We sell bench equipment from a catalogue to small electronics shops, repair firms and training labs. Customers who hand-solder connectors and through-hole parts in batches ask for a desktop soldering robot with two shuttle tables and a wire feeder.

1. Volume is 300 a year. It is a middle-priced product, so cost matters, but not above steady joints.
2. Travel: 500 mm across, 300 mm for each table, 100 mm in height, and 360 degrees of turn for the iron.
3. Each table carries 10 kg. The lifting and turning axis carries 5 kg, for customers' own tools.
4. Speeds: 600 mm/s level, 300 mm/s in height, 300 degrees/s in turn.
5. The tip returns to a taught point within 0.1 mm.
6. The operator loads one table at the front while the other is soldered. The first work is a panel 126 mm wide and 128 mm deep, with four circuits at 60 mm pitch and parts up to 15 mm beneath each.
7. The iron can be set from upright to a lean of 15 degrees without losing its point. A panel 3 mm too high must not be pressed with more than 7 N.
8. Solder wire is 0.6 to 1.2 mm, fed at 50 mm/s from a 750 g reel (66 mm across, 63 mm wide, 19.3 mm bore).
9. The tip is cleaned automatically. Shop air at 5 bar is available. Waste solder comes out without tools.
10. It uses our stocked 150 W iron (12 mm neck) and its controller (124 x 137 x 296 mm).
11. Supply is 220 V. An emergency stop cuts motion and heat, and the hot iron must not drop when power fails. The tip is earthed.
12. With plugs fitted it stays within 1,000 x 750 x 950 mm (width, depth, height) and 90 kg.
13. Electronics can be changed without disturbing the tables. Flux spatter is normal.

We have a general machine shop with welding and assembly. Regular suppliers cover castings, mouldings, profiles, sheet metal, springs, coatings, circuit boards and catalogue parts.

# The design

**1. What the loads ask of the axes**

A table with its fixture is estimated at 3.3 kg, so a loaded one is 13.3 kg. The head with feeder, reel and iron is about 10 kg, or 15 kg with a customer's tool. On the lifting axis hang 1.6 kg of our own parts and 5 kg of tool: 6.6 x 9.81 = 65 N. The soldering force is small beside these; the hard part is to start, stop and settle quickly.

**2. A fixed bridge, with the tables moving under it**

The tables shuttle, so the head need only cross them. It could hang on an arm from one column, but at the far end of its travel the 15 kg would be 582 mm out: 147 x 0.582 = 86 N m at the root. A beam held at both ends takes at most 147 x 0.664 / 4 = 24 N m. So the bridge stands at the rear and each table runs out to the front.

The table centres are 258 mm apart. At the front, a table's rear edge is 96 mm ahead of the tip's line. The tip covers x from -245 to +255 mm, and the tables span -227 to +227 mm.

**3. Belts for the level axes, a screw for height**

- A 20-tooth pulley on a 3 mm belt moves 60 mm a turn, so 600 mm/s is 600 rpm. A screw of 20 mm lead would need 1,800 rpm, where a stepper has little torque left.
- The 56 mm stepper is taken at 0.48 N m at that speed: 0.48 / 0.00955 = 50 N. That gives 50 / 15 = 3.3 m/s² for the head and 3.8 m/s² for a table, before friction.
- On the same belt drive, the 65 N that hangs on the lifting axis would load the motor with 65 x 0.00955 = 0.62 N m all the time. On a screw of 20 mm lead it is 0.21 N m. Height therefore has a 12 x 20 mm ball screw. At 900 rpm, 0.42 N m x 0.9 x 2π / 0.02 = 119 N.
- A 0.5 N m spring-applied brake on the screw holds 0.5 x 2π / 0.02 = 157 N without power.

**4. Rails placed for off-centre loads**

Each table has two 12 mm rails 90 mm apart with four long blocks. With 10 kg at its side edge, the near rail takes 98 x 143 / 90 = 156 N, shared by two blocks. The head has two 15 mm rails 84 mm apart. A 5 kg tool hangs 140 mm ahead of them and adds 49 x 140 / 84 = 82 N to each. Miniature blocks are rated in kilonewtons, so stiffness chose the spacing.

**5. One plate as the datum**

A 10 mm aluminium bed carries both table units and both columns, so the thin sheet base has no part in accuracy. Bars under and along the bed stiffen it below the columns.

Each table channel sits on two dowels 240 mm apart. Two round 6.02 mm holes would need that pitch to match within 0.02 mm. The front one is therefore a 6.05 x 8 mm slot, which only aims the channel. The columns have a groove for the same reason.

**6. Turning the iron without carrying its motor**

A motor on the lifting arm would need a moving cable and 100 mm of free height in a head only 120 mm wide. Instead a 16 mm ball spline shaft slides through a nut that is turned by a fixed 42 mm stepper. The 24:72 belt gives 3 x 0.2 = 0.6 N m at speed. A 5 kg tool with its mass 50 mm off the axis has 0.0125 kg m², so it reaches 300 degrees/s in about 0.11 s. A half-round flag tells the controller which way home lies, because the cables allow only one turn.

**7. Tip, lean and touch**

The iron is set along a slot of 149 mm radius centred on the tip, from upright to a lean of 18 degrees. The point would stay put, but for the screws' play in the slot.

The iron gives 6 mm along its own axis on a small rail. A point taught with 2 mm of press needs 2 + 3 / cos 18° = 5.2 mm on a panel 3 mm too high, so 4 mm of give would be 1.2 mm short. The spring has a rate of 0.28 N/mm and is compressed 4.4 mm, so it gives 1.2 to 2.9 N. With the iron's weight the tip presses with an estimated 4.4 to 6.1 N.

**8. Wire and cleaning**

A knurled 14 mm roller and a spring-loaded grooved roller grip the wire with 25 N. With friction taken as 0.4 they push with 10 N. The slide opens far enough for 0.6 to 1.2 mm wire.

The cleaner stands in the 62 mm gap between the tables, 6 mm from each. An air jet blows solder off the tip into brass wool. A rotating brush would need a motor there and would wear the tip's plating.

**9. Cables and electrics**

Six cables (30.9 mm in all, side by side) lie in a drag chain 38 mm wide inside, bending at about 38 mm radius. They climb inside the hollow left column. The board and supply lie behind the left hatch and the drivers behind the right. The supply sits on a 2 mm aluminium plate that two screws hold from above, at the left hatch. With screws from under the floor, 25 mm above the bench, someone would have to tip 70 kg or more to change it. The drive rail's 9 A and the board's 1 A take 240 W of the 350 W supply. The stop button drops one relay for the drives and one for the heater, and sets the brake. With like plugs, the stop and pendant leads could be swapped at the board and upset the stop, and supply and fan could be swapped too. The stop's plug therefore has a pitch of 3.96 mm and the supply's 5.08 mm, which no other plug on the board has.

**Making, at 300 a year**

- Covers and base: laser-cut, bent sheet. Press tools wouldn't pay. The deck and table covers are stainless, against flux.
- Columns, beam core and table channels: aluminium profiles, 300 to 600 lengths of each a year, which carries a die. Rail seats and their shoulders are milled afterwards.
- Carriages, head blocks and iron parts: milled or sawn 6061. Castings would need the same machining.
- Rollers, spindle, sleeve and needle: turned.
- Bought: motors, drivers, rails, belts, ball screw, spline, bearings, brake, sensors, chain, supply, iron, controller and pendant.

**Assembly and service**

1. Weld and coat the base; fit posts, feet and the wired tray.
2. Bolt in the bed with its columns, then both table units; lower the deck over them.
3. Add belts, carriages, covers, tables and fixtures.
4. Fit the beam with its belt and carriage between the columns.
5. Build the head on a bench. Tighten the quill housing and the ball nut with the slider at the foot of its stroke, where the bottom block centres both shafts.
6. Hang the head, lay the chain, then add feeder, iron and controller.
7. Test the earth and the stop circuit.

**Check against the brief**

The knob, the screens and the other changes asked for below aren't in the model yet; all must be before it is released.

- Travel: met for the level axes (500 and 300 mm, at least 1 mm short of the buffers) and height (100 mm, 0.5 mm short of the pads). The full turn is to be tested with the iron's leads and the wire tube hanging on it. With the iron turned by 180 degrees the tip ends at x = 213 mm. That still covers the panel (192 mm) but not the outer 14 mm of the right table.
- Loads: met by calculation. With 10 kg at a table's corner, one block takes 98 / 4 x (1 + 98 / 45 + 78 / 24) = 157 N, against kilonewtons. Holding 65 N takes 0.21 of the motor's 1.2 N m. Speeds: to be tested, since they rest on an assumed motor torque at speed.
- Return within 0.1 mm: to be tested. The bridge is estimated at 785 N/mm sideways, so 50 N sways it 0.06 mm; it must settle before the tip lands.
- Loading: missed, since hands load beside a hot iron and moving tables with no guard; it needs the screens asked for below.
- Panel: met, in a seat of 126.4 x 128.4 mm with 20.5 mm of room beneath for 15 mm parts. The panel's 4.4 mm hole for the seat's key pin is assumed; check it on a real panel.
- Lean: 18 degrees is reached, but keeping the point is missed. The two screws stand 22.3 mm apart with 0.5 mm of play, so the tip can shift by 149 x 0.5 / 22.3 = 3.3 mm. The slide base needs close-fitting guides in the slot; their fit is to be worked out.
- Panel 3 mm high: to be tested. With 2 mm of press taught, the iron gives 5.2 of its 6 mm, and the force ends near 3.2 + 0.28 x (4.4 + 5.2) = 5.9 N. With more than 2.8 mm of press taught, the give would run out. A leaning iron also slides as it gives: 3 x tan 18° = 1 mm sideways. Friction at a leaning tip and the pull of the leads come on top, so the 7 N limit is still to be tested.
- Reel: met, on a 19 mm spindle with 64 mm of room for its width. Wire and feed speed: to be tested, above all 0.6 mm wire, because the slide meets its stop at a gap of 0.5 mm.
- Cleaning: to be tested. The tray pulls out by hand, from the rear.
- Stocked iron and controller: met for size, with a 12 mm clamp and a place of 124 x 137 x 296 mm. The controller's screw holes are assumed; check them on a stocked one.
- Supply: met. The mains parts take 220 V, and draw 3.5 A at most through a 5 A fuse.
- Flux spatter: to be tested. The table and beam rails are covered; the iron's rail and the spline shaft are open.
- Stop and tip earth: provided, to be tested. Power failure: the brake holds 157 N against 65 N, but how far the iron sinks before it bites is to be tested.
- Size: met as drawn, 882 x 670 x 858 mm, without the pendant's loose cable; to be checked again with the knob and screens asked for below. The mains plug isn't drawn, but 80 mm of depth is left for it.
- Mass: estimated at 70 to 80 kg; to be weighed.
- Service: to be tested. Board, supply and drivers lie behind the side hatches, and the supply comes out on its plate. The relays, filter and valve lie deeper in the base; how a key or screwdriver reaches their screws through the hatches is to be worked out.
- Cost: not costed; parts and hours must be priced before release.

Weak spots, all still open:

- Nothing senses force once the 6 mm of give is used. A switch near its end must stop the height axis.
- The brake has no hand release. A hand caught under a tool needs 65 + 157 = 222 N to free it, so its quick release is missed. A knob on top of the head must turn the screw against the brake, with 0.5 + 0.21 = 0.71 N m. It may engage only while pressed, as the screw runs at up to 900 rpm. To be worked out: a motor with a rear shaft, the clutch between shaft and knob, and a taller head, as only 2.8 mm lies between motor and lid.
- The idler bearings have no end play in their fork. Their spacer must be shortened.
- The air nozzle's 1.2 mm hole starts on a slope. It needs a spot face for the drill.
- The moving tables have no guard, and hands load beside a hot iron, so safe loading is missed. A risk assessment must decide on the guard. At least clear screens are needed, one of them between the tables and below the head's path, with a door before each table that, while open, holds that table still and the head away. They must fit the size limits. To be worked out: the doors' switches, how they stop one table and the head, and how high the screens may stand under a customer's tool.

design.py (build123d, millimetres) builds the pieces and their assembly, and ends with product, the parts list, where each made piece names the folder of its shop programs. Its other words: bodies: what moves as one, the first standing still; joins: how the copies of a body hold; joints: a tree, each at 0 in the pose drawn; stops: copies that meet at the end of a range; loops: pins that close a linkage; couples: gears, screws, belts and cables; springs: their two ends; cables: drawn only; order: each copy with the way it comes from, and how far; show: about six seconds of the product at work; carries: the load of its use; yearly: how many are made in a year; spec: the ratings, loads, sizes and flows of such a product; drives: what moves each axis; tools: tool points with their payload; unit: two parts of one bought reducer or screw. Part 1 of 5:

FILE: design.py
"""Desktop soldering robot with two shuttle tables: X 500, Y 2 x 300, Z 100, R 360 degrees, and a wire feeder."""

import functools
import math
from typing import NamedTuple

from build123d import *


RIGHT, LEFT, BACK, FRONT, UP, DOWN = (1, 0, 0), (-1, 0, 0), (0, 1, 0), (0, -1, 0), (0, 0, 1), (0, 0, -1)
BOTH = (-1, 1)
STANDING = (Align.CENTER, Align.CENTER, Align.MIN)
CUT = Mode.SUBTRACT
PITCH = {2: 0.4, 3: 0.5, 4: 0.7, 5: 0.8, 6: 1, 8: 1.25, 10: 1.5}  # ISO 261 coarse
CORE = {2: 1.6, 3: 2.5, 4: 3.3, 5: 4.2, 6: 5, 8: 6.8, 10: 8.5}
CLEAR = {2: 2.4, 3: 3.4, 4: 4.5, 5: 5.5, 6: 6.6, 8: 9, 10: 11}  # ISO 273 medium
COUNTERBORE = {3: 6.5, 4: 7.5, 5: 9.5, 8: 14}
TIGHT = 0.02  # a pin's hole is reamed so much under where it is pressed in, and so much over where it locates
PIN_OUT = 4  # how far a short dowel stands out of its piece
DOWEL_SLOT_W, DOWEL_SLOT_L, DOWEL_GROOVE_DEEP = 6.05, 8, 6  # on the bed, the second dowel of a pair stands in a slot that points at the first
RING_FIT, RING_NIP = 0.01, 0.3  # bearing rings are light press fits (k5, M6); a pair stands proud of its seat, so that the retainer clamps it
SHEET, SKIN, BRACKET, STOUT = 1.5, 1.2, 2, 3  # base and caps; covers; brackets; overhung brackets
CLINCH_HOLE = 4.2  # M3 clinch nuts and standoffs

# Base: origin on the bench under its middle
BASE_W, BASE_D, FLOOR_Z, DECK_Z, DECK_LIP = 720, 580, 25, 155, 18
SHELL_X, SHELL_Y, SHELL_H = BASE_W / 2 - 2, BASE_D / 2 - 2, 128
FLOOR_TOP, DECK_UNDER = FLOOR_Z + SHEET, DECK_Z - SHEET
RECESS_X, RECESS_Z, PANEL_Y = 223, 82.5, -270
START_X, START_Z, BUTTON_HOLE, STOP_HOLE = 178, 109.5, 19.2, 16.2
ROCKER_AT, ROCKER_CUT = (-176, PANEL_Y, 55), (22, 19.2)
SOCKET_AT, SOCKET_CUT, SOCKET_PITCH = (172, PANEL_Y, 50), (19, 10), 25  # DE-9
FOOT_X, FOOT_Y, POST_W, POST_D = 308, 262, 40, 20
BED_T, BED_TOP, BED_FRONT, BED_WAIST = 10, DECK_UNDER - 25, -273, 205
BED_Z = BED_TOP - BED_T
BED_BAR_W, CROSS_BAR_H, SIDE_BAR_X = 20, 30, 278  # bars that stiffen the bed under the columns
STRIP_X, STRIP_Y, STRIP_L, STRIP_W, STRIP_PITCH = 336, -145, 216, 34, 48
STRIP_HOLES = [(STRIP_X, STRIP_Y + (k - 1.5) * STRIP_PITCH, DECK_Z + SHEET) for k in range(4)]
INLET_AT, INLET_CUT = (-230, SHELL_Y, 70), (27.5, 32)  # IEC C14 with fuse
HATCH_Z, HATCH_H, HATCH_LAP, SIDE_HATCH_L, REAR_HATCH_L = 83, 104, (14, 8), 458, 348  # service hatches
SIDE_HATCHES = [Plane((s * SHELL_X, 0, HATCH_Z), (0, s, 0), (s, 0, 0)).location for s in BOTH]
REAR_HATCH = Plane((0, SHELL_Y, HATCH_Z), LEFT, BACK).location
FAN_AT, FAN_PITCH, FAN_T, VENT_PITCH = (0, SHELL_Y, HATCH_Z), 50, 25, 12
REGULATOR_AT, AIR_IN_AT, GLANDS_AT = (200, SHELL_Y, 70), (274, SHELL_Y, 70), [(-270, SHELL_Y, z) for z in (102, 78)]
EARTH_STUD, LUG_T, WASHER_T = 4, 0.8, 0.5
BED_EARTH = Plane((-250, 146, BED_TOP + WASHER_T), FRONT, UP).location
EARTHS = [Pos(-260, 232, FLOOR_Z), Pos(-130, -279, RECESS_Z - 0.4 - SHEET), Plane((0, 90, DECK_Z), FRONT, DOWN).location,
          *[hatch * Plane((60, -20, SHEET), RIGHT, DOWN).location for hatch in (*SIDE_HATCHES, REAR_HATCH)]]  # shell, front panel, deck and hatches
TRAY_W, TRAY_D, TRAY_T, TRAY_LIFT, STANDOFF = 670, 410, 5, 8, 12
TRAY_Z = FLOOR_Z + TRAY_LIFT
TRAY_TOP = TRAY_Z + TRAY_T
SUPPLY_AT, FILTER_AT, RELAYS_AT = (-255, 85, TRAY_TOP + BRACKET), (-30, 60, TRAY_TOP), [(10, -50, TRAY_TOP), (48, 60, TRAY_TOP)]  # relays for drives and heat
VALVE_AT, TERMINALS_AT, EARTH_BAR_AT, EARTH_PITCH = (50, -150, TRAY_TOP), (40, 150, TRAY_TOP), (-150, 150, TRAY_TOP), 6.5
FUSE_AT, FUSE_PITCH = (-160, -45, TRAY_TOP), 40
TRAY_WINDOWS = [(138, 198, -175, 175), (-185, -115, -20, 125)]
DRIVERS_AT = [(268, -150 + 50 * k, TRAY_TOP) for k in range(6)]  # Y1, Y2, X, Z, R, feed
DUCTS_AT = [(-90, -10, TRAY_TOP), (115, -10, TRAY_TOP)]
BOARD_AT, BOARD_W, BOARD_D, BOARD_R, BOARD_T, BOARD_HOLES = (-255, -135, TRAY_Z + STANDOFF), 140, 90, 3, 1.6, (130, 80)
BOARD_PLUGS = {"power": (-52, 38), "relay": (-10, 38), "valve": (10, 38), "fan": (28, 38), "stop": (48, 38), "drivers": (62, 0),
               "X home": (-54, -38), "Y1 home": (-41, -38), "Y2 home": (-28, -38), "head": (-8, -38), "buttons": (19, -38), "pendant": (46, -38)}

# Bridge
COLUMN_IN, COLUMN_T, COLUMN_Y, COLUMN_D, COLUMN_TOP, COVER_SCREW_X = 332, 24, 213, 146, 713, 338
COLUMN_X, COLUMN_FRONT, COLUMN_BACK = COLUMN_IN + COLUMN_T / 2, COLUMN_Y - COLUMN_D / 2, COLUMN_Y + COLUMN_D / 2
COLUMN_WALL, COLUMN_CELLS, COLUMN_GRIP = 4, [(-53, -39), (-21, 1), (19, 61)], 12  # hollow extrusion; the cables rise in its rear cell
COLUMN_ROWS, CROSS_BAR_Y, COLUMN_DOWELS = 14, COLUMN_Y - 30, [(0, y, BED_TOP) for y in (-58.5, 10)]
DOWEL_RIB = (COLUMN_CELLS[1][1], COLUMN_CELLS[2][0])  # the rib over a column's rear dowel
DUCT_Y = COLUMN_Y + sum(COLUMN_CELLS[-1]) / 2
BEAM_Z, BEAM_H = 641, 150
BEAM_LOW, BEAM_TOP, BEAM_FACE = BEAM_Z - BEAM_H / 2, BEAM_Z + BEAM_H / 2, COLUMN_FRONT - SHEET - SKIN
CORE_HALF, CORE_DEEP, CORE_GAP, CORE_WALL = 72, 46, 33, 3.5
CORE_PORTS = [(s * y, z) for s in BOTH for y, z in ((63, 3), (42, -37))]
CORE_DOWELS = [(s * 54, -40.5) for s in BOTH]
CABLE_Y, CABLE_X, CABLE_HOLE = 257, -295, 45
BAR_T, BEAM_BAR_W, BEAM_BAR_L, COVER_BAR_W = 8, 40, 688, 80  # bars that back the thin beam and Y covers
BEAM_BAR_Y = BEAM_FACE + SKIN + BAR_T
BEAM_BARS = [Plane((0, BEAM_BAR_Y, BEAM_Z + s * 50), RIGHT, FRONT).location for s in BOTH]
COLUMNS = [Pos(s * COLUMN_X, COLUMN_Y, 0) for s in BOTH]
HEATER_X, HEATER_W, HEATER_FRONT, HEATER_Z, HEATER_H = -424, 124, 150, 260, 296  # temperature controller
HOOK_Y, HOOK_W, HOOK_Z, HOOK_H, HOOK_OUT = 160, 90, 491, 50, 36

# Belt axes: origin on the motor's flange, x toward the idler, z along the shaft
TABLE_X, Y_MOTOR, X_MOTOR = 129, 243, (301, 186)
Y_TRAVEL, X_TRAVEL, Z_TRAVEL = 300, 500, 100
TABLE_Y, HEAD_X = -147, -242
Y_SPAN, X_SPAN, BELT_PITCH, BELT_W, BELT_TEETH, BELT_Z, ANCHOR_Z = 451.5, 609, 3, 15, 20, 18.85, 5.8  # HTD 3M
BELT_R = BELT_TEETH * BELT_PITCH / (2 * math.pi)
BELT_BACK, BELT_LAND = BELT_R + 0.8, BELT_R - 0.38
ANCHOR_FACE, ANCHOR_LEDGE, BELT_GROOVES, BELT_GROOVE = BELT_BACK + 0.1, BELT_Z - BELT_W / 2 - 0.2, 12, (2, 1.2)
WEB, FORK_FOOT, CAR_Z, CAR_T, CAR_L, RISER_L, BLOCK_X = 5, 4, 29, 8, 100, 94, 24
CAR_TOP = CAR_Z + CAR_T
ANCHOR_Y, LEAD_IN, SHOULDER = 16, 0.5, (3, 2)  # each rail is pushed against a milled shoulder so wide and high
NEMA23, NEMA23_PILOT, NEMA17, NEMA17_PILOT = 47.14, 38.1, 31, 22
CHANNEL_ENDS, CHANNEL_HALF, CHANNEL_H, END_BLOCK = (-38, 490), 65, 27.5, 12
Y_RAIL_Y, Y_RAIL_L, X_RAIL_Y, X_RAIL_L = 45, 400, 42, 600
Y_CAR_AT, X_CAR_AT = Y_MOTOR - TABLE_Y, X_MOTOR[0] - HEAD_X
Y_MID, X_MID = Y_CAR_AT - Y_TRAVEL / 2, X_MOTOR[0]
X_HOME, SENSOR_Y, SENSOR_PITCH, FLAG_PITCH, FLAG_REACH, TENSION_Z = X_MID + X_TRAVEL / 2, -18.5, 19, 10, 18.5, 32.5
CHANNEL_DOWELS = [(x, 30, 0) for x in (100, 340)]
COVER_W, COVER_TOP, COVER_LIP = 150, 49.5, 10.5
END_TOP = COVER_TOP - SKIN - 0.3 - BAR_T
CAR_W, RISER_W, TABLE_Z, TABLE_T, TABLE_W, TABLE_D, TABLE_R, TABLE_CHAMFER, FIXTURE_T = 174, 10, 59, 10, 196, 156, 8, 1, 30
FIXTURE_Z = TABLE_Z + TABLE_T
FIXTURE_TOP, FIXTURE_HOLES, FIXTURE_SINK = FIXTURE_Z + FIXTURE_T, (96, 166), 4.5
FIXTURE_DOWELS = [(0, s * 72, FIXTURE_Z) for s in BOTH]
PANEL_W, PANEL_D, PANEL_SINK, CIRCUIT_PITCH = 126, 128, 3.5, (60, 60)
FINGER_W, FINGER_DEEP, PANEL_KEY = 16, 10, (-58, 0)  # the key pin lets the panel seat one way round only
RISER_DOWELS = [(0, s * (CAR_W - RISER_W) / 2, CAR_Z) for s in BOTH]
X_CAR_H, BRIDGE_H, BRIDGE_T = 176, 10, 14
BRIDGE_Y = (X_CAR_H - BRIDGE_H) / 2
Y_UNITS = [Plane((s * TABLE_X, Y_MOTOR, BED_TOP), FRONT, UP).location for s in BOTH]
X_UNIT = Plane((*X_MOTOR, BEAM_Z), LEFT, FRONT).location
UNITS, SPANS = [*Y_UNITS, X_UNIT], [Y_SPAN, Y_SPAN, X_SPAN]
Y_CARS, X_CAR = [unit * Pos(Y_CAR_AT, 0, 0) for unit in Y_UNITS], X_UNIT * Pos(X_CAR_AT, 0, 0)
CARS, FORKS = [*Y_CARS, X_CAR], [unit * Pos(span, 0, 0) for unit, span in zip(UNITS, SPANS)]
ENDS = [Pos(CHANNEL_ENDS[1], 0, 0), Pos(CHANNEL_ENDS[0], 0, 0) * Rot(0, 0, 180)]


class Guide(NamedTuple):
    """A miniature profile rail and its block."""
    rail_w: float
    rail_h: float
    pitch: float
    height: float
    gap: float
    width: float
    length: float
    holes: tuple


MGN12C = Guide(12, 8, 25, 13, 3, 27, 34.7, (15, 20))
MGN12H = Guide(12, 8, 25, 13, 3, 27, 45.4, (20, 20))
MGN15C = Guide(15, 10, 40, 16, 4, 32, 42.1, (20, 25))
Y_SEAT, X_SEAT, RAIL_SINK = CAR_Z - MGN12H.height, CAR_Z - MGN15C.height, 4.5
Y_DATUM, X_DATUM = Y_RAIL_Y - MGN12H.rail_w / 2, X_RAIL_Y + MGN15C.rail_w / 2
BUFFER_SPOTS, BUFFER_POSTS = [(0, s * 27, 31.5) for s in BOTH], {"Front": 20, "Rear": 50, "Beam": 15}  # two buffers face each end of a carriage
BUFFER_WALLS = {"Front": [unit * ENDS[0] * Pos(-END_BLOCK, 0, 0) for unit in Y_UNITS], "Rear": [unit * ENDS[1] * Pos(-END_BLOCK, 0, 0) for unit in Y_UNITS],
                "Beam": [X_UNIT * Pos(X_MID, 0, 0) * Rot(0, 0, turn) * Pos(COLUMN_IN, 0, 0) for turn in (0, 180)]}
BUFFER_FEET = {end: [wall * Plane(spot, UP, LEFT).location for wall in walls for spot in BUFFER_SPOTS] for end, walls in BUFFER_WALLS.items()}

# Head: origin at the middle of the back plate's lower front edge
HEAD_Y, HEAD_Z, HEAD_W, HEAD_D, HEAD_H, HEAD_R, BACK_T = 125, 540, 120, 135, 318, 10, 10
HEAD_IN, HOOD_Y, HOOD_Z = HEAD_W / 2 - SKIN, 50, 237
QUILL_X, QUILL_Y, QUILL_D, QUILL_END = -16, -98, 16, -59
SCREW_Y, SCREW_LEAD, NUT_PCD, NUT_SEAT, BRAKE_PCD, BRAKE_H = -46, 20, 32, 25, 40, 25
BOTTOM_T, ARM_Z, ARM_T, ARM_W, Z_ABOVE = 18, 152, 16, 40, 10
SLIDER_W, SLIDER_H, SLIDER_Z, Z_BLOCK, Z_RAIL_L, Z_RAIL_Z = 60, 70, 145, 17.5, 170, 105
SLIDER_Y, ARM_TOP = -MGN12C.height - CAR_T, ARM_Z + ARM_T
HOUSING_T, HOUSING_HOLE = 18, 4.2  # the quill housing floats 0.6 on its screws until they are tightened
THRUST_Z, THRUST_TOP, Z_MOTOR_Z, RETAINER_PITCH, NUT_RETAINER_PITCH = 192, 212, 258, 28, 41
NUT_RINGS, QUILL_RINGS, THRUST_RINGS = (top + RING_NIP for top in (BOTTOM_T, ARM_TOP + HOUSING_T, THRUST_TOP))  # the tops of the three bearing pairs
R_MOTOR, R_TEETH, R_PITCH, R_BELT_Z, R_HUB_TOP = (35.4, -69, 45), (72, 24), 2, 27, 39.5  # GT2
SPLINE_NUT_D, SPLINE_NUT_L, SPLINE_NUT_Z = 31, 50, 7  # cylindrical ball spline nut, size 16
SLEEVE_TOP = SPLINE_NUT_Z + SPLINE_NUT_L
R_SENSOR, Z_SENSOR = (24, -108, SLEEVE_TOP + SKIN / 2), (24.5, 0, 134)
WINDOW_AT, JUNCTION_AT, EARTH_HOLE = (27, 0, 264), (38, 0, 190), (47, -13)
IRON_SOCKET = (6, 30, 205)  # GX16
HEAD_DOWELS = {name: [(x + s * half, 0, z) for s in BOTH] for name, x, half, z in
               (("bottom", -2, 28, BOTTOM_T / 2), ("thrust", QUILL_X, 24, (THRUST_Z + THRUST_TOP) / 2), ("motor", QUILL_X, 9, Z_MOTOR_Z - CAR_T / 2))}
RAIL_PINS = [(QUILL_X - MGN12C.rail_w / 2 - 2, 0, Z_RAIL_Z + s * 62.5) for s in BOTH]  # the Z rail is pushed against them
ARM_DOWELS = [(QUILL_X + s * 16, SLIDER_Y, ARM_Z + ARM_T / 2) for s in BOTH]
B71807, B7001, B7000, B686, B623 = (35, 47, 7), (12, 28, 8), (10, 26, 8), (6, 13, 5), (3, 10, 4)
HEAD = Pos(HEAD_X, HEAD_Y, HEAD_Z)
Z_RAIL = Plane((QUILL_X, 0, 0), UP, FRONT).location
Z_FLAG = Plane((Z_SENSOR[0] - FLAG_REACH, SLIDER_Y - SKIN, Z_SENSOR[2] - Z_ABOVE), UP, FRONT).location
Z_EYE, R_EYE = Plane(Z_SENSOR, DOWN, FRONT).location, Plane(R_SENSOR, BACK, LEFT).location
JUNCTION = Plane(JUNCTION_AT, UP, FRONT).location

# Drag chain
LINK, LINK_H, LINK_W, LINK_BEND, LINKS_LYING, LINKS_UPPER = 20, 18, 46.4, 30, 15, 13
CHAIN_X, CHAIN_Y, CHAIN_TRAY, CHAIN_TRAY_Y = 91, 199, (-250, 100), (172, 234)
LANES = {"heater": (5, -15), "earth": (2.4, -10.5), "signals": (5.5, -5.7), "R": (6, 1), "Z": (6, 7.8), "feed": (6, 14.6)}  # diameter and place
CHAIN_TRAY_Z = BEAM_Z + CORE_HALF + SHEET
LINK_SLOPES = [*range(LINK_BEND, 180, LINK_BEND), *[180] * LINKS_UPPER]
LINK_PINS = [Vector(CHAIN_X, CHAIN_Y, CHAIN_TRAY_Z + SHEET + LINK_H / 2 + 1)]
for slope in LINK_SLOPES:
    LINK_PINS.append(LINK_PINS[-1] + Vector(LINK, 0, 0).rotate(Axis.Y, -slope))
CHAIN_START, CHAIN_END = Pos(LINK_PINS[0]) * Pos(-LINK * LINKS_LYING, 0, 0), Pos(LINK_PINS[-1]) * Rot(0, 180, 0)
CHAIN_SHELF = LINK_PINS[-1].Z - LINK_H / 2 - HEAD_Z

# Feeder: origin on the spool plate's front face, behind the nip of the rollers
FEEDER = Pos(-377, 72, 694)
FEEDER_W, FEEDER_H, FEEDER_D, INLET_H, INLET_D, PLATE_T, PLATE_TOP = 64, 58, 42.5, 26, 37, 6, 136
WIRE_Y, ROLLER_R, FEED_MOTOR_Y, POCKET_Y, SLIDE_Y, SLIDE_END, KNOB_Y = -32, 7, -16, -21, -29.5, 24, -25  # depths
SLIDE_H, SLIDE_T, SLIDE_SEAT, NIP_RANGE = 23, 9.9, 11, (-0.15, 1.35)
SLIDE_PINS = [(18, SLIDE_Y + SLIDE_T, s * 7) for s in BOTH]
NIP_SPRING_D, NIP_SPRING_WIRE, NIP_SPRING_COILS, NIP_SPRING_FREE = 4.2, 0.7, 10, 17.5  # pinches the wire with 25 N as set
OUTLET_AT = (0.4, WIRE_Y, -FEEDER_H / 2)
SPOOL_Z, SPOOL_D, SPOOL_L, SPINDLE_D, COLLAR_D, COLLAR_L = 109, 66, 63, 19, 25, 12
FEEDER_COVER_H, FEEDER_EAR = 49, 6
SWITCH_AT, SWITCH_PITCH = (6.5, -35, 44), 6.5
FEEDER_REACH, FEEDER_ARM, FEEDER_ARM_T = HEAD_X - HEAD_W / 2 - FEEDER.position.X, (29, 65), 5

# Iron unit: origin at the tip; IRON and NEEDLE have z along their axes
TIP_OFFSET, TIP_Z, IRON_TILT, NEEDLE_TILT, IRON_GIVE = 21, 304, 18, -37, 6
TIP = Pos(HEAD_X + QUILL_X + TIP_OFFSET, HEAD_Y + QUILL_Y, TIP_Z)
IRON, NEEDLE = TIP * Rot(0, IRON_TILT, 0), TIP * Rot(0, NEEDLE_TILT, 0)
CLAMP_Z, CLAMP_T, CLAMP_W = HEAD_Z + QUILL_END - TIP_Z, 15, 26
HOLDER_Y, HOLDER_BACK, SLIDE_BASE_Y, ARC_Y, HANGER_Y, HANGER_BACK = 10, 15, 28, 34, 44, 52  # depths
TILT_SINK = 5.3  # the heads of the tilt screws run in the arc plate, clear of the hanger
ARC_R, ARC_W, ARC_ENDS, ARC_SLOT = 149, 30, (-11, 25.5), (-12, 22.4)
IRON_BLOCK_Z, IRON_RAIL_Z, IRON_RAIL_L, IRON_CLAMP_Z, NECK_D, RING_Z = 128, 131, 66, 84, 12, 54
SPRING_AT, FOOT_Z, LUG_Z, LINK_Y, NEEDLE_LINK, NEEDLE_D, NEEDLE_CLAMPS = (-27, 11.5), 66, 97, 8, 18, 4, (57, 32)
SPRING_D, SPRING_WIRE, SPRING_COILS, SPRING_FREE, NEEDLE_LINK_T, NEEDLE_CLAMP_D = 5.5, 0.5, 18, 33, 3, 8
SPRING_Z = FOOT_Z + 2.4  # on the lock nut of its guide screw; with the iron's weight it presses the tip on with 4 to 6 N


def polar(radius, angle, y=0):
    """A point so far from the tip, leaning by angle toward +x."""
    return Vector(0, y, radius).rotate(Axis.Y, angle)


KNUCKLE, STAY_TOP = Vector(-35, LINK_Y, FOOT_Z - 4), Vector(17, LINK_Y, RING_Z + 3)
WRIST, STAY_END = (polar(r, NEEDLE_TILT - IRON_TILT, LINK_Y) for r in NEEDLE_CLAMPS)
ELBOW = KNUCKLE + ((WRIST - KNUCKLE).normalized() * NEEDLE_LINK).rotate(Axis.Y, -math.degrees(math.acos((WRIST - KNUCKLE).length / (2 * NEEDLE_LINK))))

# Tip cleaner: origin on the deck under the middle of its front wall
CLEANER = Pos(0, 44, DECK_Z)
CLEANER_W, CLEANER_D, CLEANER_H, CLEANER_FOOT, MOUTH_Z, NOZZLE_ROD, NOZZLE_ROD_D = 50, 92, 97, 48, 66, 54, 6
NOZZLE_Y, NOZZLE_ARM_Z, NOZZLE_Z, JET_X, UNION_AT, ELBOW_UP, ELBOW_OUT = -39, 40, 77, -14, (-13, -34), 12, 17
JET, MOUTH = Vector(JET_X, NOZZLE_Y, NOZZLE_Z + 7.3), Vector(0, 0, MOUTH_Z + 8)
JET_AIM = (MOUTH - JET).normalized()
CLEANER_LIP, DROSS_HALF, DROSS_H = 9, CLEANER_W / 2 - SHEET - 0.4, 87
PENDANT = Pos(-277, -232, DECK_Z) * Rot(0, 0, 5)
PENDANT_L, PENDANT_SEAM, PENDANT_H, KEY_PITCH = 212, 11, 26, (15.5, 15)


class Screws(NamedTuple):
    """Like screws of one joint: where their heads bear, the way their shanks point, and each body and place that has the pattern."""
    kind: str
    d: float
    length: float
    way: tuple
    spots: list
    on: list

    def moved(self, place):
        return self._replace(way=turned(place, self.way), spots=[placed(place, spot) for spot in self.spots])


def placed(place, point):
    return (place * Pos(point)).position


def turned(place, way):
    return placed(place, way) - place.position


def grid(centre, x=0, y=0, z=0):
    """Two or four points about a centre, so far apart along each axis."""
    steps = [(-size / 2, size / 2) if size else (0,) for size in (x, y, z)]
    return [Vector(centre) + Vector(i, j, k) for i in steps[0] for j in steps[1] for k in steps[2]]


def ring(centre, across, count, start):
    return [Vector(centre) + Vector(across / 2, 0, 0).rotate(Axis.Z, start + k * 360 / count) for k in range(count)]


def rail_spots(guide, length, x=0, y=0, z=0):
    count = int((length - 10) // guide.pitch) + 1
    return [Vector(x + (k - (count - 1) / 2) * guide.pitch, y, z + guide.rail_h - RAIL_SINK) for k in range(count)]


def block_spots(guide, rail_y):
    return [p for block in grid((0, 0, CAR_Z + 5), 2 * BLOCK_X, 2 * rail_y) for p in grid(block, *guide.holes)]


def raised(point, height):
    return Vector(point) + Vector(0, 0, height)


CAP, BUTTON, PAN, GRUB = "ISO4762", "ISO7380", "ISO7045", "ISO4026"
ON_BASE, ON_COLUMNS, ON_CLEANER = [("frame", Pos())], [("frame", p) for p in COLUMNS], [("frame", CLEANER)]
ON_Y, ON_X, ON_FORKS = [("frame", p) for p in Y_UNITS], [("frame", X_UNIT)], [("frame", p) for p in FORKS]
ON_TABLES, ON_X_CAR = list(zip(("left table", "right table"), Y_CARS)), [("head", X_CAR)]
ON_HEAD, ON_SLIDER, ON_FEEDER = [("head", HEAD)], [("slider", HEAD)], [("head", FEEDER)]
ON_ROTORS, ON_ENDS = list(zip(("y1 rotor", "y2 rotor", "x rotor"), UNITS)), [("frame", unit * end) for unit in Y_UNITS for end in ENDS]
ON_COVERS = [("frame", Pos(s * COVER_SCREW_X, COLUMN_Y, 0)) for s in BOTH]
ON_QUILL, ON_ARC, ON_IRON = [("quill", TIP)], [("quill", IRON)], [("iron", IRON)]
IRON_RAIL = Plane((0, SLIDE_BASE_Y, 0), UP, FRONT).location
FEED_MOTOR = Plane((-ROLLER_R, FEED_MOTOR_Y, 0), UP, FRONT).location
R_MOTOR_AT, Z_MOTOR_AT = Plane(R_MOTOR, BACK, DOWN).location, Plane((QUILL_X, SCREW_Y, Z_MOTOR_Z), RIGHT, DOWN).location
SCREWS = {
    "post foot": Screws(BUTTON, 4, 10, UP, [p for post in grid((0, 0, FLOOR_Z), 2 * FOOT_X, 2 * FOOT_Y) for p in grid(post, 29)], ON_BASE),
    "post top": Screws(CAP, 6, 20, DOWN, [p for post in grid((0, 0, BED_TOP), 2 * FOOT_X, 2 * FOOT_Y) for p in grid(post, 20)], ON_BASE),
    "panel": Screws(PAN, 3, 6, BACK, [(x, PANEL_Y, 35) for x in (-201, 0, 201)], ON_BASE),
    "side hatch": Screws(BUTTON, 3, 6, DOWN, grid((0, 0, SHEET), SIDE_HATCH_L - HATCH_LAP[0], 56), [("frame", p) for p in SIDE_HATCHES]),
    "rear hatch": Screws(BUTTON, 3, 6, DOWN, grid((0, 0, SHEET), REAR_HATCH_L - HATCH_LAP[0], 56), [("frame", REAR_HATCH)]),
    "bed earth": Screws(PAN, 4, 8, DOWN, [(0, 0, LUG_T + WASHER_T)], [("frame", BED_EARTH)]),
    "earth bar": Screws(PAN, 4, 8, DOWN, grid(raised(EARTH_BAR_AT, 3), 78), ON_BASE),
    "tray": Screws(BUTTON, 4, 10, DOWN, [(x, s * 197, TRAY_TOP) for x in (-326, 0, 326) for s in BOTH], ON_BASE),
    "supply": Screws(BUTTON, 4, 6, UP, grid(raised(SUPPLY_AT, -BRACKET), 50, 150), ON_BASE),
    "supply plate": Screws(BUTTON, 4, 8, DOWN, [(-322, y, SUPPLY_AT[2]) for y in (15, 125)], ON_BASE),
    "driver": Screws(BUTTON, 4, 8, DOWN, [p for at in DRIVERS_AT for p in grid(raised(at, 3), 108)], ON_BASE),
    "duct": Screws(PAN, 4, 8, DOWN, [p for at in DUCTS_AT for p in grid(raised(at, 2), 0, 300)], ON_BASE),
    "relay": Screws(PAN, 4, 8, DOWN, [p for at in RELAYS_AT for p in grid(raised(at, 2), 60)], ON_BASE),
    "filter": Screws(PAN, 4, 8, DOWN, grid(raised(FILTER_AT, 2), 60), ON_BASE),
    "terminals": Screws(PAN, 3, 8, DOWN, grid(raised(TERMINALS_AT, 3), 72), ON_BASE),
    "fuse": Screws(PAN, 3, 8, DOWN, grid(raised(FUSE_AT, 3), FUSE_PITCH), ON_BASE),
    "valve": Screws(CAP, 3, 25, DOWN, grid(raised(VALVE_AT, 18), 17.5), ON_BASE),
    "board": Screws(PAN, 3, 6, DOWN, grid(raised(BOARD_AT, BOARD_T), *BOARD_HOLES) + grid(raised(BOARD_AT, BOARD_T), 0, 50), ON_BASE),
    "fan": Screws(PAN, 4, 30, DOWN, grid((0, 0, SHEET), FAN_PITCH, FAN_PITCH), [("frame", REAR_HATCH)]),
    "deck": Screws(PAN, 4, 8, DOWN, [(s * x, 281, DECK_Z) for x in (44, 320) for s in BOTH], ON_BASE),
    "strip": Screws(PAN, 3, 6, DOWN, grid((STRIP_X, STRIP_Y, DECK_Z + SHEET), 0, STRIP_L - 16), ON_BASE),
    "column": Screws(CAP, 6, 25, UP, [p for y in (-66, 67) for p in grid((0, y, BED_Z), COLUMN_ROWS)], ON_COLUMNS),
    "column rib": Screws(CAP, 6, 25, UP, grid((0, CROSS_BAR_Y, BED_Z), 2 * COLUMN_X + COLUMN_ROWS), ON_BASE),
    "side bar": Screws(CAP, 6, 25, UP, [(s * SIDE_BAR_X, y, BED_Z) for s in BOTH for y in (-262, -248, 143, 230, 275)], ON_BASE),
    "cross bar": Screws(CAP, 6, 55, UP, [(s * x, CROSS_BAR_Y, BED_Z - CROSS_BAR_H) for s in BOTH for x in (SIDE_BAR_X, COLUMN_X - COLUMN_ROWS / 2)], ON_BASE),
    "cross bar top": Screws(CAP, 6, 20, DOWN, [(s * x, CROSS_BAR_Y, BED_TOP) for s in BOTH for x in (50, 210)], ON_BASE),
    "column front": Screws(PAN, 3, 6, BACK, [(0, -COLUMN_D / 2 - SKIN, z) for z in (172, 552)], ON_COVERS),
    "column back": Screws(PAN, 3, 6, FRONT, [(0, COLUMN_D / 2 + SKIN, z) for z in (172, 552)], ON_COVERS),
    "cap back": Screws(PAN, 3, 6, FRONT, grid((0, COLUMN_D / 2 + SHEET, BEAM_Z), z=96), ON_COVERS),
    "cap top": Screws(BUTTON, 3, 6, DOWN, [(0, y, COLUMN_TOP + SHEET) for y in (-60, 66)], ON_COVERS),
    "beam left": Screws(CAP, 8, 30, LEFT, [(X_MID + COLUMN_IN + COLUMN_GRIP, y, z) for y, z in CORE_PORTS], ON_X),
    "beam right": Screws(CAP, 8, 30, RIGHT, [(X_MID - COLUMN_IN - COLUMN_GRIP, y, z) for y, z in CORE_PORTS], ON_X),
    "beam bar": Screws(CAP, 4, 10, DOWN, grid((0, 0, 3.5), 2 * COVER_SCREW_X, 16), [("frame", p) for p in BEAM_BARS]),
    "beam cover": Screws(PAN, 3, 6, BACK, grid((0, BEAM_FACE, BEAM_Z), 704, 0, 96), ON_BASE),
    "rear cover": Screws(BUTTON, 3, 6, UP, [(x, 223, BEAM_Z - CORE_HALF - SHEET) for x in (-230, 40, 310)], ON_BASE),
    "chain tray": Screws(PAN, 3, 8, DOWN, [(x, 225.5, CHAIN_TRAY_Z + SHEET) for x in (-190, -55, 80)], ON_BASE),
    "chain start": Screws(BUTTON, 3, 10, DOWN, grid((-LINK, 5, 1.5 - LINK_H / 2), 0, 14), [("frame", CHAIN_START)]),
    "chain end": Screws(BUTTON, 3, 5, UP, grid((LINK, 0, LINK_H / 2 - 2), 0, 24), [("head", CHAIN_END)]),
    "heater plate": Screws(BUTTON, 4, 10, FRONT, [(0, COLUMN_D / 2 + SKIN + STOUT, z) for z in (350, 470)], ON_COVERS[:1]),
    "heater": Screws(PAN, 4, 8, FRONT, grid((HEATER_X, COLUMN_BACK + SKIN + STOUT, 410), 90, 0, 120), ON_BASE),
    "hook": Screws(BUTTON, 3, 5, LEFT, grid((BASE_W / 2 + SHEET, HOOK_Y + HOOK_W / 2, HOOK_Z + HOOK_H / 2), 0, 50), ON_BASE),
    "motor": Screws(CAP, 4, 10, UP, grid((0, 0, -5), NEMA23, NEMA23), ON_Y + ON_X),
    "pulley": Screws(GRUB, 3, 4, FRONT, [(0, 7.5, 6)], ON_ROTORS),
    "pulley lock": Screws(GRUB, 3, 4, LEFT, [(8, 0, 6)], ON_ROTORS),
    "fork": Screws(CAP, 4, 8, DOWN, grid((7, 0, WEB + FORK_FOOT), 0, 34), ON_FORKS),
    "y tension": Screws(CAP, 4, 20, LEFT, [(-4.4, 0, TENSION_Z)], [("frame", unit * ENDS[0]) for unit in Y_UNITS]),
    "x tension": Screws(CAP, 4, 20, LEFT, [(X_MID + COLUMN_IN + COLUMN_GRIP, 0, TENSION_Z)], ON_X),
    "channel": Screws(CAP, 5, 12, DOWN, [(x, s * 30, WEB) for x in (60, 260, 460) for s in BOTH], ON_Y),
    "y rail": Screws(CAP, 3, 10, DOWN, [p for s in BOTH for p in rail_spots(MGN12H, Y_RAIL_L, Y_MID, s * Y_RAIL_Y, Y_SEAT)], ON_Y),
    "x rail": Screws(CAP, 3, 12, DOWN, [p for s in BOTH for p in rail_spots(MGN15C, X_RAIL_L, X_MID, s * X_RAIL_Y, X_SEAT)], ON_X),
    "y sensor": Screws(CAP, 3, 6, DOWN, grid((Y_CAR_AT, SENSOR_Y, WEB + 3), SENSOR_PITCH), ON_Y),
    "x sensor": Screws(CAP, 3, 8, DOWN, grid((X_HOME, SENSOR_Y, WEB + 3), SENSOR_PITCH), ON_X),
    "end block": Screws(CAP, 4, 20, DOWN, grid((-END_BLOCK / 2, 0, Y_SEAT + 12), 0, 96), ON_ENDS),
    "cover bar": Screws(CAP, 3, 10, DOWN, grid((-7, 0, END_TOP + 4.5), 0, 28), ON_ENDS),
    "y cover": Screws(PAN, 3, 6, LEFT, grid((SKIN, 0, 34.5), 0, 80), ON_ENDS),
    "y block": Screws(CAP, 3, 8, DOWN, block_spots(MGN12H, Y_RAIL_Y), ON_TABLES),
    "x block": Screws(CAP, 3, 8, DOWN, block_spots(MGN15C, X_RAIL_Y), ON_X_CAR),
    "anchor": Screws(CAP, 4, 12, DOWN, grid((0, ANCHOR_Y, CAR_Z + 3.5), 58), ON_TABLES + ON_X_CAR),
    "belt plate": Screws(CAP, 3, 12, BACK, grid((0, BELT_LAND - 4, ANCHOR_Z + 3.1), 18), ON_TABLES + ON_X_CAR),
    "flag": Screws(BUTTON, 3, 6, UP, grid((0, 0, CAR_Z - SKIN), FLAG_PITCH), ON_TABLES + ON_X_CAR),
    "table": Screws(CAP, 4, 35, DOWN, grid((0, 0, FIXTURE_Z - 4.5), 70, CAR_W - RISER_W), ON_TABLES),
    "fixture": Screws(CAP, 5, 35, DOWN, grid((0, 0, FIXTURE_TOP - FIXTURE_SINK), *FIXTURE_HOLES), ON_TABLES),
    "bridge": Screws(CAP, 5, 30, UP, grid((0, 0, CAR_Z), 56, 2 * BRIDGE_Y), ON_X_CAR),
    "bottom block": Screws(CAP, 5, 16, FRONT, [(x, 4.8, BOTTOM_T / 2) for x in (-42, 0, 38)], ON_HEAD),
    "thrust block": Screws(CAP, 5, 16, FRONT, grid((QUILL_X, 4.8, (THRUST_Z + THRUST_TOP) / 2), 26), ON_HEAD),
    "motor plate": Screws(CAP, 4, 20, FRONT, grid((QUILL_X, BACK_T, Z_MOTOR_Z - CAR_T / 2), 36), ON_HEAD),
    "z motor": Screws(CAP, 4, 12, DOWN, grid((QUILL_X, SCREW_Y, Z_MOTOR_Z + 5), NEMA23, NEMA23), ON_HEAD),
    "z rail": Screws(CAP, 3, 10, DOWN, rail_spots(MGN12C, Z_RAIL_L, Z_RAIL_Z), ON_HEAD).moved(Z_RAIL),
    "z block": Screws(CAP, 3, 8, DOWN, [p for at in grid((SLIDER_Z, 0, MGN12C.height + 5), 2 * Z_BLOCK) for p in grid(at, *MGN12C.holes)], ON_SLIDER).moved(Z_RAIL),
    "arm": Screws(CAP, 4, 16, BACK, grid((QUILL_X, SLIDER_Y - 10, ARM_Z + ARM_T / 2), 49, 0, 8.5), ON_SLIDER),
    "ball nut": Screws(CAP, 4, 16, DOWN, ring((QUILL_X, SCREW_Y, ARM_TOP + 8), NUT_PCD, 4, 45), ON_SLIDER),
    "quill retainer": Screws(CAP, 3, 30, DOWN, grid((QUILL_X, QUILL_Y, QUILL_RINGS + STOUT), RETAINER_PITCH, RETAINER_PITCH), ON_SLIDER),
    "screw retainer": Screws(BUTTON, 3, 10, DOWN, grid((QUILL_X, SCREW_Y, THRUST_RINGS + STOUT), RETAINER_PITCH, RETAINER_PITCH), ON_HEAD),
    "nut retainer": Screws(BUTTON, 3, 10, DOWN, grid((QUILL_X, QUILL_Y, NUT_RINGS + STOUT), NUT_RETAINER_PITCH, NUT_RETAINER_PITCH), ON_HEAD),
    "brake": Screws(CAP, 3, 30, DOWN, ring((QUILL_X, SCREW_Y, BOTTOM_T + BRAKE_H), BRAKE_PCD, 3, 60), ON_HEAD),
    "z sensor": Screws(CAP, 3, 8, DOWN, grid((0, 0, 3), SENSOR_PITCH), ON_HEAD).moved(Z_EYE),
    "z flag": Screws(BUTTON, 3, 6, DOWN, grid((0, 0, 0), FLAG_PITCH), ON_SLIDER).moved(Z_FLAG),
    "r motor": Screws(BUTTON, 3, 6, UP, grid(raised(R_MOTOR, -BRACKET), NEMA17, NEMA17), ON_HEAD),
    "r bracket": Screws(BUTTON, 4, 10, DOWN, grid((R_MOTOR[0], -28, BOTTOM_T + BRACKET), 26), ON_HEAD),
    "r pinion": Screws(GRUB, 3, 5, FRONT, [(0, 7, 10)], [("r rotor", HEAD * R_MOTOR_AT)]),
    "r pinion lock": Screws(GRUB, 3, 5, LEFT, [(7.5, 0, 10)], [("r rotor", HEAD * R_MOTOR_AT)]),
    "r pulley": Screws(GRUB, 3, 10, BACK, [(QUILL_X, QUILL_Y - 23.5, R_HUB_TOP - 4)], [("spline nut", HEAD)]),
    "r flag": Screws(BUTTON, 3, 6, DOWN, grid((QUILL_X, QUILL_Y, SLEEVE_TOP + SKIN), 37), [("spline nut", HEAD)]),
    "r sensor": Screws(CAP, 3, 8, DOWN, grid((0, 0, 3), SENSOR_PITCH), ON_HEAD).moved(R_EYE),
    "r post": Screws(CAP, 3, 20, UP, grid((R_SENSOR[0] + 4, R_SENSOR[1], 4), 0, 14), ON_HEAD),
    "junction": Screws(PAN, 3, 8, DOWN, grid((0, 0, 3), 72), ON_HEAD).moved(JUNCTION),
    "chain bracket": Screws(BUTTON, 4, 10, FRONT, grid((35, BACK_T + STOUT, 235), 28), ON_HEAD),
    "cover right": Screws(BUTTON, 3, 6, LEFT, [(HEAD_W / 2, BACK_T / 2, z) for z in range(7, 250, 79)], ON_HEAD),
    "cover left": Screws(BUTTON, 3, 6, RIGHT, [(-HEAD_W / 2, BACK_T / 2, z) for z in range(7, 250, 79)], ON_HEAD),
    "feeder arm": Screws(CAP, 4, 12, RIGHT, grid((FEEDER_REACH - FEEDER_ARM_T, 58, 47), z=20), ON_FEEDER),
    "spool plate": Screws(CAP, 4, 10, FRONT, grid((26, PLATE_T + FEEDER_ARM_T, 47), z=20), ON_FEEDER),
    "feeder body": Screws(CAP, 3, 12, FRONT, grid((0, PLATE_T, 0), 48, 0, 51), ON_FEEDER),
    "inlet block": Screws(CAP, 3, 12, FRONT, grid((-20, PLATE_T, 42), 12), ON_FEEDER),
    "feed motor": Screws(CAP, 3, 8, BACK, grid((-ROLLER_R, POCKET_Y, 0), NEMA17, 0, NEMA17), ON_FEEDER),
    "feed roller": Screws(GRUB, 3, 4, FRONT, [(0, 6, 10.5)], [("feed rotor", FEEDER * FEED_MOTOR)]),
    "roller axle": Screws(CAP, 3, 12, BACK, [(ROLLER_R, SLIDE_Y - 5, 0)], [("nip", FEEDER)]),
    "feeder cover": Screws(PAN, 2, 5, BACK, grid((0, -FEEDER_D - SHEET, 0), z=52), ON_FEEDER),
    "switch": Screws(PAN, 2, 10, BACK, grid((SWITCH_AT[0], -INLET_D, SWITCH_AT[2]), z=SWITCH_PITCH), ON_FEEDER),
    "spindle": Screws(CAP, 6, 16, FRONT, [(0, PLATE_T, SPOOL_Z)], ON_FEEDER),
    "collar": Screws(GRUB, 4, 6, UP, [(0, -SPOOL_L - 1 - COLLAR_L / 2, SPOOL_Z - 11)], ON_FEEDER),
    "shaft clamp": Screws(CAP, 4, 25, RIGHT, [(-TIP_OFFSET - CLAMP_W / 2, -12.5, CLAMP_Z + CLAMP_T / 2)], ON_QUILL),
    "hanger": Screws(CAP, 4, 16, FRONT, grid((-TIP_OFFSET, HANGER_BACK, CLAMP_Z + CLAMP_T / 2), 14), ON_QUILL),
    "cable post": Screws(CAP, 3, 8, BACK, [(-4, HANGER_Y, CLAMP_Z + 11)], ON_QUILL),
    "arc": Screws(CAP, 3, 16, FRONT, [polar(ARC_R + s * 9.5, angle, HANGER_BACK) for s in BOTH for angle in (-10.5, -3)], ON_QUILL),
    "tilt": Screws(CAP, 5, 10, FRONT, [polar(ARC_R, s * 4.3, HANGER_Y - TILT_SINK) for s in BOTH], ON_ARC),
    "iron rail": Screws(CAP, 3, 8, DOWN, rail_spots(MGN12H, IRON_RAIL_L, IRON_RAIL_Z), ON_ARC).moved(IRON_RAIL),
    "holder": Screws(CAP, 3, 8, BACK, grid((0, HOLDER_Y, IRON_BLOCK_Z), 20, 0, 20), ON_IRON),
    "spring": Screws(CAP, 3, 50, DOWN, [(*SPRING_AT, LUG_Z + 13)], ON_IRON),
    "iron clamp": Screws(CAP, 3, 25, BACK, grid((0, -HOLDER_Y, IRON_CLAMP_Z + 5), 24), ON_IRON),
    "ring": Screws(GRUB, 3, 4, BACK, [(0, -NECK_D / 2 - 4, RING_Z + 3)], ON_IRON),
    "knuckle": Screws(CAP, 3, 8, BACK, [KNUCKLE - Vector(0, 3, 0)], ON_IRON),
    "elbow": Screws(CAP, 3, 10, BACK, [ELBOW - Vector(0, 3, 0)], ON_IRON),
    "wrist": Screws(BUTTON, 3, 8, FRONT, [p + Vector(0, 3, 0) for p in (WRIST, STAY_END)], ON_IRON),
    "stay": Screws(BUTTON, 3, 8, FRONT, [STAY_TOP + Vector(0, 3, 0)], ON_IRON),
    "needle": Screws(CAP, 3, 8, BACK, [(0, -NEEDLE_D / 2 - 8, z) for z in NEEDLE_CLAMPS], [("iron", NEEDLE)]),
    "cleaner": Screws(PAN, 3, 6, DOWN, [(2, 7 - CLEANER_FOOT, SHEET)], ON_CLEANER),
    "nozzle arm": Screws(BUTTON, 3, 8, BACK, grid((0, -5, NOZZLE_ARM_Z + 5), 22), ON_CLEANER),
    "nozzle rod": Screws(CAP, 3, 8, BACK, [(0, NOZZLE_Y - 11, z + 5) for z in (NOZZLE_ARM_Z, NOZZLE_Z)], ON_CLEANER),
}


# Features, for use inside a BuildPart

def block(x0, x1, y0, y1, z0, z1, mode=Mode.ADD):
    with Locations(((x0 + x1) / 2, (y0 + y1) / 2, (z0 + z1) / 2)):
        Box(abs(x1 - x0), abs(y1 - y0), abs(z1 - z0), mode=mode)


def patch(x0, x1, y0, y1, radius=0, mode=Mode.ADD):
    """A rectangle of a sketch, by its edges."""
    with Locations(((x0 + x1) / 2, (y0 + y1) / 2)):
        if radius:
            RectangleRounded(abs(x1 - x0), abs(y1 - y0), radius, mode=mode)
        else:
            Rectangle(abs(x1 - x0), abs(y1 - y0), mode=mode)


def corners(sketch, *points):
    return [sketch.vertices().sort_by_distance((*point, 0))[0] for point in points]


def rods(d, spots, way, length, mode=Mode.ADD):
    with Locations(*[Plane(spot, z_dir=way) for spot in spots]):
        Cylinder(d / 2, length, align=STANDING, mode=mode)


def disc(d, z0, z1, mode=Mode.ADD):
    rods(d, [(0, 0, z0)], UP, z1 - z0, mode)


def hexagon(flats, z0, z1, mode=Mode.ADD):
    with BuildSketch(Plane.XY.offset(z0)) as outline:
        RegularPolygon(flats / 2, 6, major_radius=False)
    extrude(outline.sketch, amount=z1 - z0, mode=mode)


def lathe(profile):
    """A solid of revolution about z, from (diameter, z) corners."""
    with BuildSketch(Plane.XZ) as half:
        Polygon(*[(d / 2, z) for d, z in profile], align=None)
    revolve(half.sketch, Axis.Z)


def drill(d, spots, way, depth, point=False):
    rods(d, spots, way, depth, CUT)
    if point:
        with Locations(*[Plane(Vector(spot) + Vector(way) * depth, z_dir=way) for spot in spots]):
            Cone(d / 2, 0, 0.3 * d, align=STANDING, mode=CUT)


def tap(d, spots, way, depth):
    """Blind threads, drilled three pitches deeper."""
    drill(d, spots, way, depth)
    drill(CORE[d], spots, way, depth + 3 * PITCH[d], point=True)


def pattern(name, place=None):
    return SCREWS[name].moved(place) if place else SCREWS[name]


def under(screws, distance):
    return [Vector(spot) + Vector(screws.way) * distance for spot in screws.spots]


def clearance(name, thick, start=0, sink=0, place=None):
    """Clearance holes for a pattern, from start under its heads; sink: the counterbore's depth."""
    screws = pattern(name, place)
    drill(CLEAR[screws.d], under(screws, start), screws.way, thick)
    if sink:
        drill(COUNTERBORE[screws.d], under(screws, -sink), screws.way, sink)


def tapped(name, grip, through=0, place=None):
    """Threads for a pattern, from grip under its heads: through that thickness, or blind."""
    screws = pattern(name, place)
    if through:
        drill(screws.d, under(screws, grip), screws.way, through)
    else:
        tap(screws.d, under(screws, grip), screws.way, math.ceil(2 * (screws.length - grip + 1.6 * PITCH[screws.d])) / 2)

def clinched(name, grip, place=None, thick=SHEET):
    """Holes for the clinch nuts of a pattern."""
    screws = pattern(name, place)
    drill(CLINCH_HOLE, under(screws, grip), screws.way, thick)


def locating(d, spots, way, depth=PIN_OUT + 1.5):
    """Blind reamed holes that slip over dowels."""
    drill(d + TIGHT, spots, way, depth, point=True)


def earth_hole(place):
    drill(EARTH_STUD, [place.position], turned(place, UP), SHEET)


def flange(a, b, out, up, high, t, grow=(0, 0), radius=None):
    """A right-angle bend and its leg. a to b: where the bend starts on the flat's outer face; high: over that face; grow: the leg's extra width at a and b."""
    a, b, out, up, outer = Vector(a), Vector(b), Vector(out), Vector(up), (radius or t) + t
    along = (b - a).normalized()
    with BuildSketch(Plane(a, out, out.cross(up))) as bend:
        with Locations((0, outer)):
            Circle(outer)
            Circle(outer - t, mode=CUT)
        Rectangle(outer, outer, align=Align.MIN, mode=Mode.INTERSECT)
    extrude(bend.sketch, amount=(b - a).length, dir=along)
    with BuildSketch(Plane(a - along * grow[0], out, out.cross(up))) as leg:
        patch(outer - t, outer, outer, high)
    extrude(leg.sketch, amount=(b - a).length + sum(grow), dir=along)


def pan(plane, x0, x1, y0, y1, t, west=0, east=0, south=0, north=0):
    """A sheet on a plane, by its outside sizes, with flanges of these heights and a relief where two meet."""
    xs = ((x0 + 2 * t * bool(west), west, -1), (x1 - 2 * t * bool(east), east, 1))
    ys = ((y0 + 2 * t * bool(south), south, -1), (y1 - 2 * t * bool(north), north, 1))
    with BuildSketch(plane) as flat:
        patch(xs[0][0], xs[1][0], ys[0][0], ys[1][0])
        for x, y in [(x, y) for x, one, _ in xs for y, other, _ in ys if one and other]:
            with Locations((x, y)):
                Circle(t, mode=CUT)
    extrude(flat.sketch, amount=t)
    for sides, ends, out, order in ((xs, ys, plane.x_dir, 1), (ys, xs, plane.y_dir, -1)):
        for at, high, sign in sides:
            if high:
                a, b = (plane.from_local_coords((at, end - way * t * bool(meets))[::order]) for end, meets, way in ends)
                flange(a, b, out * sign, plane.z_dir, high, t, [(2 * t - 0.3) * bool(meets) for _, meets, _ in ends])


def upright(y):
    """A sketch plane at y, in x and z, that extrudes toward the front."""
    return Plane.XZ.offset(-y)


def hanging(z):
    """A plane at z that extrudes downward; its y runs toward the front."""
    return Plane((0, 0, z), RIGHT, DOWN)


# Base

def make_base_shell():
    tab = PANEL_Y + 3 * SHEET
    with BuildPart() as shell:
        pan(Plane.XY.offset(FLOOR_Z), -SHELL_X, SHELL_X, -SHELL_Y, SHELL_Y, SHEET, west=SHELL_H, east=SHELL_H, north=SHELL_H)
        with BuildSketch(Plane.XY.offset(FLOOR_Z)):
            patch(-RECESS_X, RECESS_X, -SHELL_Y, tab)
            with Locations(*[(s * (RECESS_X - 1), tab) for s in BOTH]):
                SlotOverall(6, 2, rotation=90)
        extrude(amount=SHEET, mode=CUT)
        flange((2 - RECESS_X, tab, FLOOR_Z), (RECESS_X - 2, tab, FLOOR_Z), FRONT, UP, 16, SHEET)
        clinched("panel", SHEET)
        clearance("post foot", SHEET)
        drill(CLEAR[10], grid((0, 0, FLOOR_Z), 2 * FOOT_X, 2 * FOOT_Y), UP, SHEET)
        drill(7.1, under(SCREWS["tray"], TRAY_TOP - FLOOR_TOP), DOWN, SHEET)  # clinch standoffs
        earth_hole(EARTHS[0])
        with BuildSketch(upright(SHELL_Y)), Locations(INLET_AT[::2]):
            RectangleRounded(*INLET_CUT, 2)
        extrude(amount=SHEET, mode=CUT)
        for d, spots in ((28.5, [REGULATOR_AT]), (14.5, [AIR_IN_AT]), (12.4, GLANDS_AT)):
            drill(d, spots, FRONT, SHEET)
        for name, length in (("side hatch", SIDE_HATCH_L), ("rear hatch", REAR_HATCH_L)):
            for _, place in SCREWS[name].on:
                with BuildSketch(Plane(place)):
                    RectangleRounded(length - 2 * HATCH_LAP[0], HATCH_H - 2 * HATCH_LAP[1], 8)
                extrude(amount=-SHEET, mode=CUT)
                clinched(name, SHEET, place)
    return shell.part


def hatch_plate(name, length, slots):
    with BuildSketch() as outline:
        RectangleRounded(length, HATCH_H, 4)
        for x, high in slots:
            with Locations((x, 0)):
                SlotOverall(high, 4.5, rotation=90, mode=CUT)
    extrude(outline.sketch, amount=SHEET)
    clearance(name, SHEET)
    earth_hole(REAR_HATCH.inverse() * EARTHS[-1])


def make_side_hatch():
    with BuildPart() as hatch:  # air intake; board and supply lie behind the left one, the drivers behind the right
        hatch_plate("side hatch", SIDE_HATCH_L, [(s * VENT_PITCH * k, 50) for s in BOTH for k in range(10, 17)])
    return hatch.part


def make_rear_hatch():
    with BuildPart() as hatch:  # carries the fan; the Y motors and the fuses lie behind it
        hatch_plate("rear hatch", REAR_HATCH_L, [(7 * (k - 3), high) for k, high in enumerate((30, 42, 52, 56, 52, 42, 30))])
        clearance("fan", SHEET)
    return hatch.part


def make_base_front():
    half, edge = SHELL_X - SHEET, RECESS_X + 2 * SHEET
    with BuildPart() as front:
        with BuildSketch(upright(SHEET - SHELL_Y)) as face:
            patch(-half, half, FLOOR_TOP, DECK_UNDER - 2 * SHEET)
            fillet(face.vertices().group_by(Axis.Y)[0], SHEET)
            patch(-edge, edge, FLOOR_Z, RECESS_Z, mode=CUT)
            with Locations(*[(s * edge, RECESS_Z - SHEET / 2) for s in BOTH]):
                SlotOverall(4, SHEET, mode=CUT)  # bend reliefs beside the recess
        extrude(amount=SHEET)
        flange((-half, -SHELL_Y, DECK_UNDER - 2 * SHEET), (half, -SHELL_Y, DECK_UNDER - 2 * SHEET), UP, BACK, 14, SHEET)
        for s in BOTH:
            flange((s * edge, -SHELL_Y, FLOOR_TOP), (s * edge, -SHELL_Y, RECESS_Z - SHEET), (-s, 0, 0), BACK, SHELL_Y + PANEL_Y + SHEET, SHEET)
        drill(BUTTON_HOLE, grid((0, -SHELL_Y, START_Z), 2 * START_X), BACK, SHEET)
    return front.part


def make_front_panel():
    with BuildPart() as panel:
        pan(upright(PANEL_Y + SHEET), 0.4 - RECESS_X, RECESS_X - 0.4, FLOOR_Z + 1, RECESS_Z - 0.4, SHEET, north=17)
        with BuildSketch(upright(PANEL_Y + SHEET)):
            with Locations(ROCKER_AT[::2]):
                Rectangle(*ROCKER_CUT)
            with Locations(SOCKET_AT[::2]):
                RectangleRounded(*SOCKET_CUT, 2)
        extrude(amount=SHEET, mode=CUT)
        drill(3.1, grid(SOCKET_AT, SOCKET_PITCH), BACK, SHEET)
        earth_hole(EARTHS[1])
        clearance("panel", SHEET)
    return panel.part


def make_post():
    here = Pos(-FOOT_X, -FOOT_Y, -FLOOR_TOP)
    with BuildPart() as post:
        Box(POST_W, POST_D, BED_Z - FLOOR_TOP, align=STANDING)
        tap(10, [(0, 0, 0)], UP, 26)
        tapped("post foot", SHEET, place=here)
        tapped("post top", BED_T, place=here)
    return post.part


def make_bed_plate():
    with BuildPart() as bed:
        with BuildSketch(Plane.XY.offset(BED_Z)) as outline:
            patch(-BED_WAIST, BED_WAIST, BED_FRONT, COLUMN_BACK)
            patch(-FOOT_X - 22, FOOT_X + 22, BED_FRONT, BED_FRONT + 35)
            patch(-COLUMN_IN - COLUMN_T, COLUMN_IN + COLUMN_T, COLUMN_FRONT - 8, COLUMN_BACK)
            fillet(outline.vertices(), 3)
            patch(-75, 75, -225, 125, 10, CUT)
            patch(-BASE_W, -COLUMN_IN - COLUMN_WALL, *[COLUMN_Y + y for y in COLUMN_CELLS[-1]], 2, CUT)
            for s in BOTH:
                patch(s * (TABLE_X - 31), s * (TABLE_X + 31), Y_MOTOR - 37, Y_MOTOR + 31, 5, CUT)
        extrude(amount=BED_T)
        for name in ("post top", "column rib", "side bar", "cross bar top"):
            clearance(name, BED_T)
        clearance("cross bar", BED_T, CROSS_BAR_H)
        tapped("deck", DECK_Z - BED_TOP, BED_T)
        tapped("bed earth", LUG_T + 2 * WASHER_T, BED_T, BED_EARTH)
        for column in COLUMNS:
            clearance("column", BED_T, place=column)
            drill(6 - TIGHT, [placed(column, p) for p in COLUMN_DOWELS], DOWN, BED_T)
        for unit in Y_UNITS:
            tapped("channel", WEB, BED_T, unit)
            drill(6 - TIGHT, [placed(unit, p) for p in CHANNEL_DOWELS], DOWN, BED_T)
            drill(12, [placed(unit, (Y_CAR_AT - 25, SENSOR_Y, 0))], DOWN, BED_T)
    return bed.part


def make_cross_bar():
    with BuildPart() as bar:  # ties the feet of the columns together under the bed
        with Locations((0, CROSS_BAR_Y, BED_Z - CROSS_BAR_H)):
            Box(2 * COLUMN_X, BED_BAR_W, CROSS_BAR_H, align=STANDING)
        clearance("cross bar", CROSS_BAR_H)
        tapped("cross bar top", BED_T)
    return bar.part


def make_side_bar():
    here = Pos(-SIDE_BAR_X, 0, 0)
    with BuildPart() as bar:  # keeps the bridge from nodding, and carries the deck
        block(-BED_BAR_W / 2, BED_BAR_W / 2, BED_FRONT, COLUMN_BACK, BED_TOP, DECK_UNDER)
        tapped("side bar", BED_T, place=here)
        tapped("cross bar", CROSS_BAR_H + BED_T, place=here)
    return bar.part


def make_electrical_tray():
    with BuildPart() as tray:  # also spreads the heat of supply and drivers
        with BuildSketch(Plane.XY.offset(TRAY_Z)):
            RectangleRounded(TRAY_W, TRAY_D, 4)
            for window in TRAY_WINDOWS:
                patch(*window, 8, CUT)
        extrude(amount=TRAY_T)
        clearance("tray", TRAY_T)
        drill(10, SCREWS["supply"].spots, DOWN, TRAY_T)  # room for the heads under the supply's plate
        for name, grip in (("supply plate", BRACKET), ("driver", 3), ("duct", 2), ("relay", 2), ("filter", 2), ("terminals", 3), ("fuse", 3), ("earth bar", 3), ("valve", 18)):
            tapped(name, grip, TRAY_T)
        clinched("board", BOARD_T, thick=STANDOFF)
    return tray.part


def make_supply_plate():
    with BuildPart() as plate:  # comes out with the supply through the left hatch
        with BuildSketch(Plane.XY.offset(TRAY_TOP)):
            patch(-331, -198, -22, 190, 4)
        extrude(amount=BRACKET)
        clearance("supply", BRACKET)
        clearance("supply plate", BRACKET)
    return plate.part


def make_control_board():
    with BuildPart() as board:
        with BuildSketch():
            RectangleRounded(BOARD_W, BOARD_D, BOARD_R)
        extrude(amount=BOARD_T)
        drill(3.2, pattern("board", Pos(BOARD_AT).inverse()).spots, DOWN, BOARD_T)
    return board.part
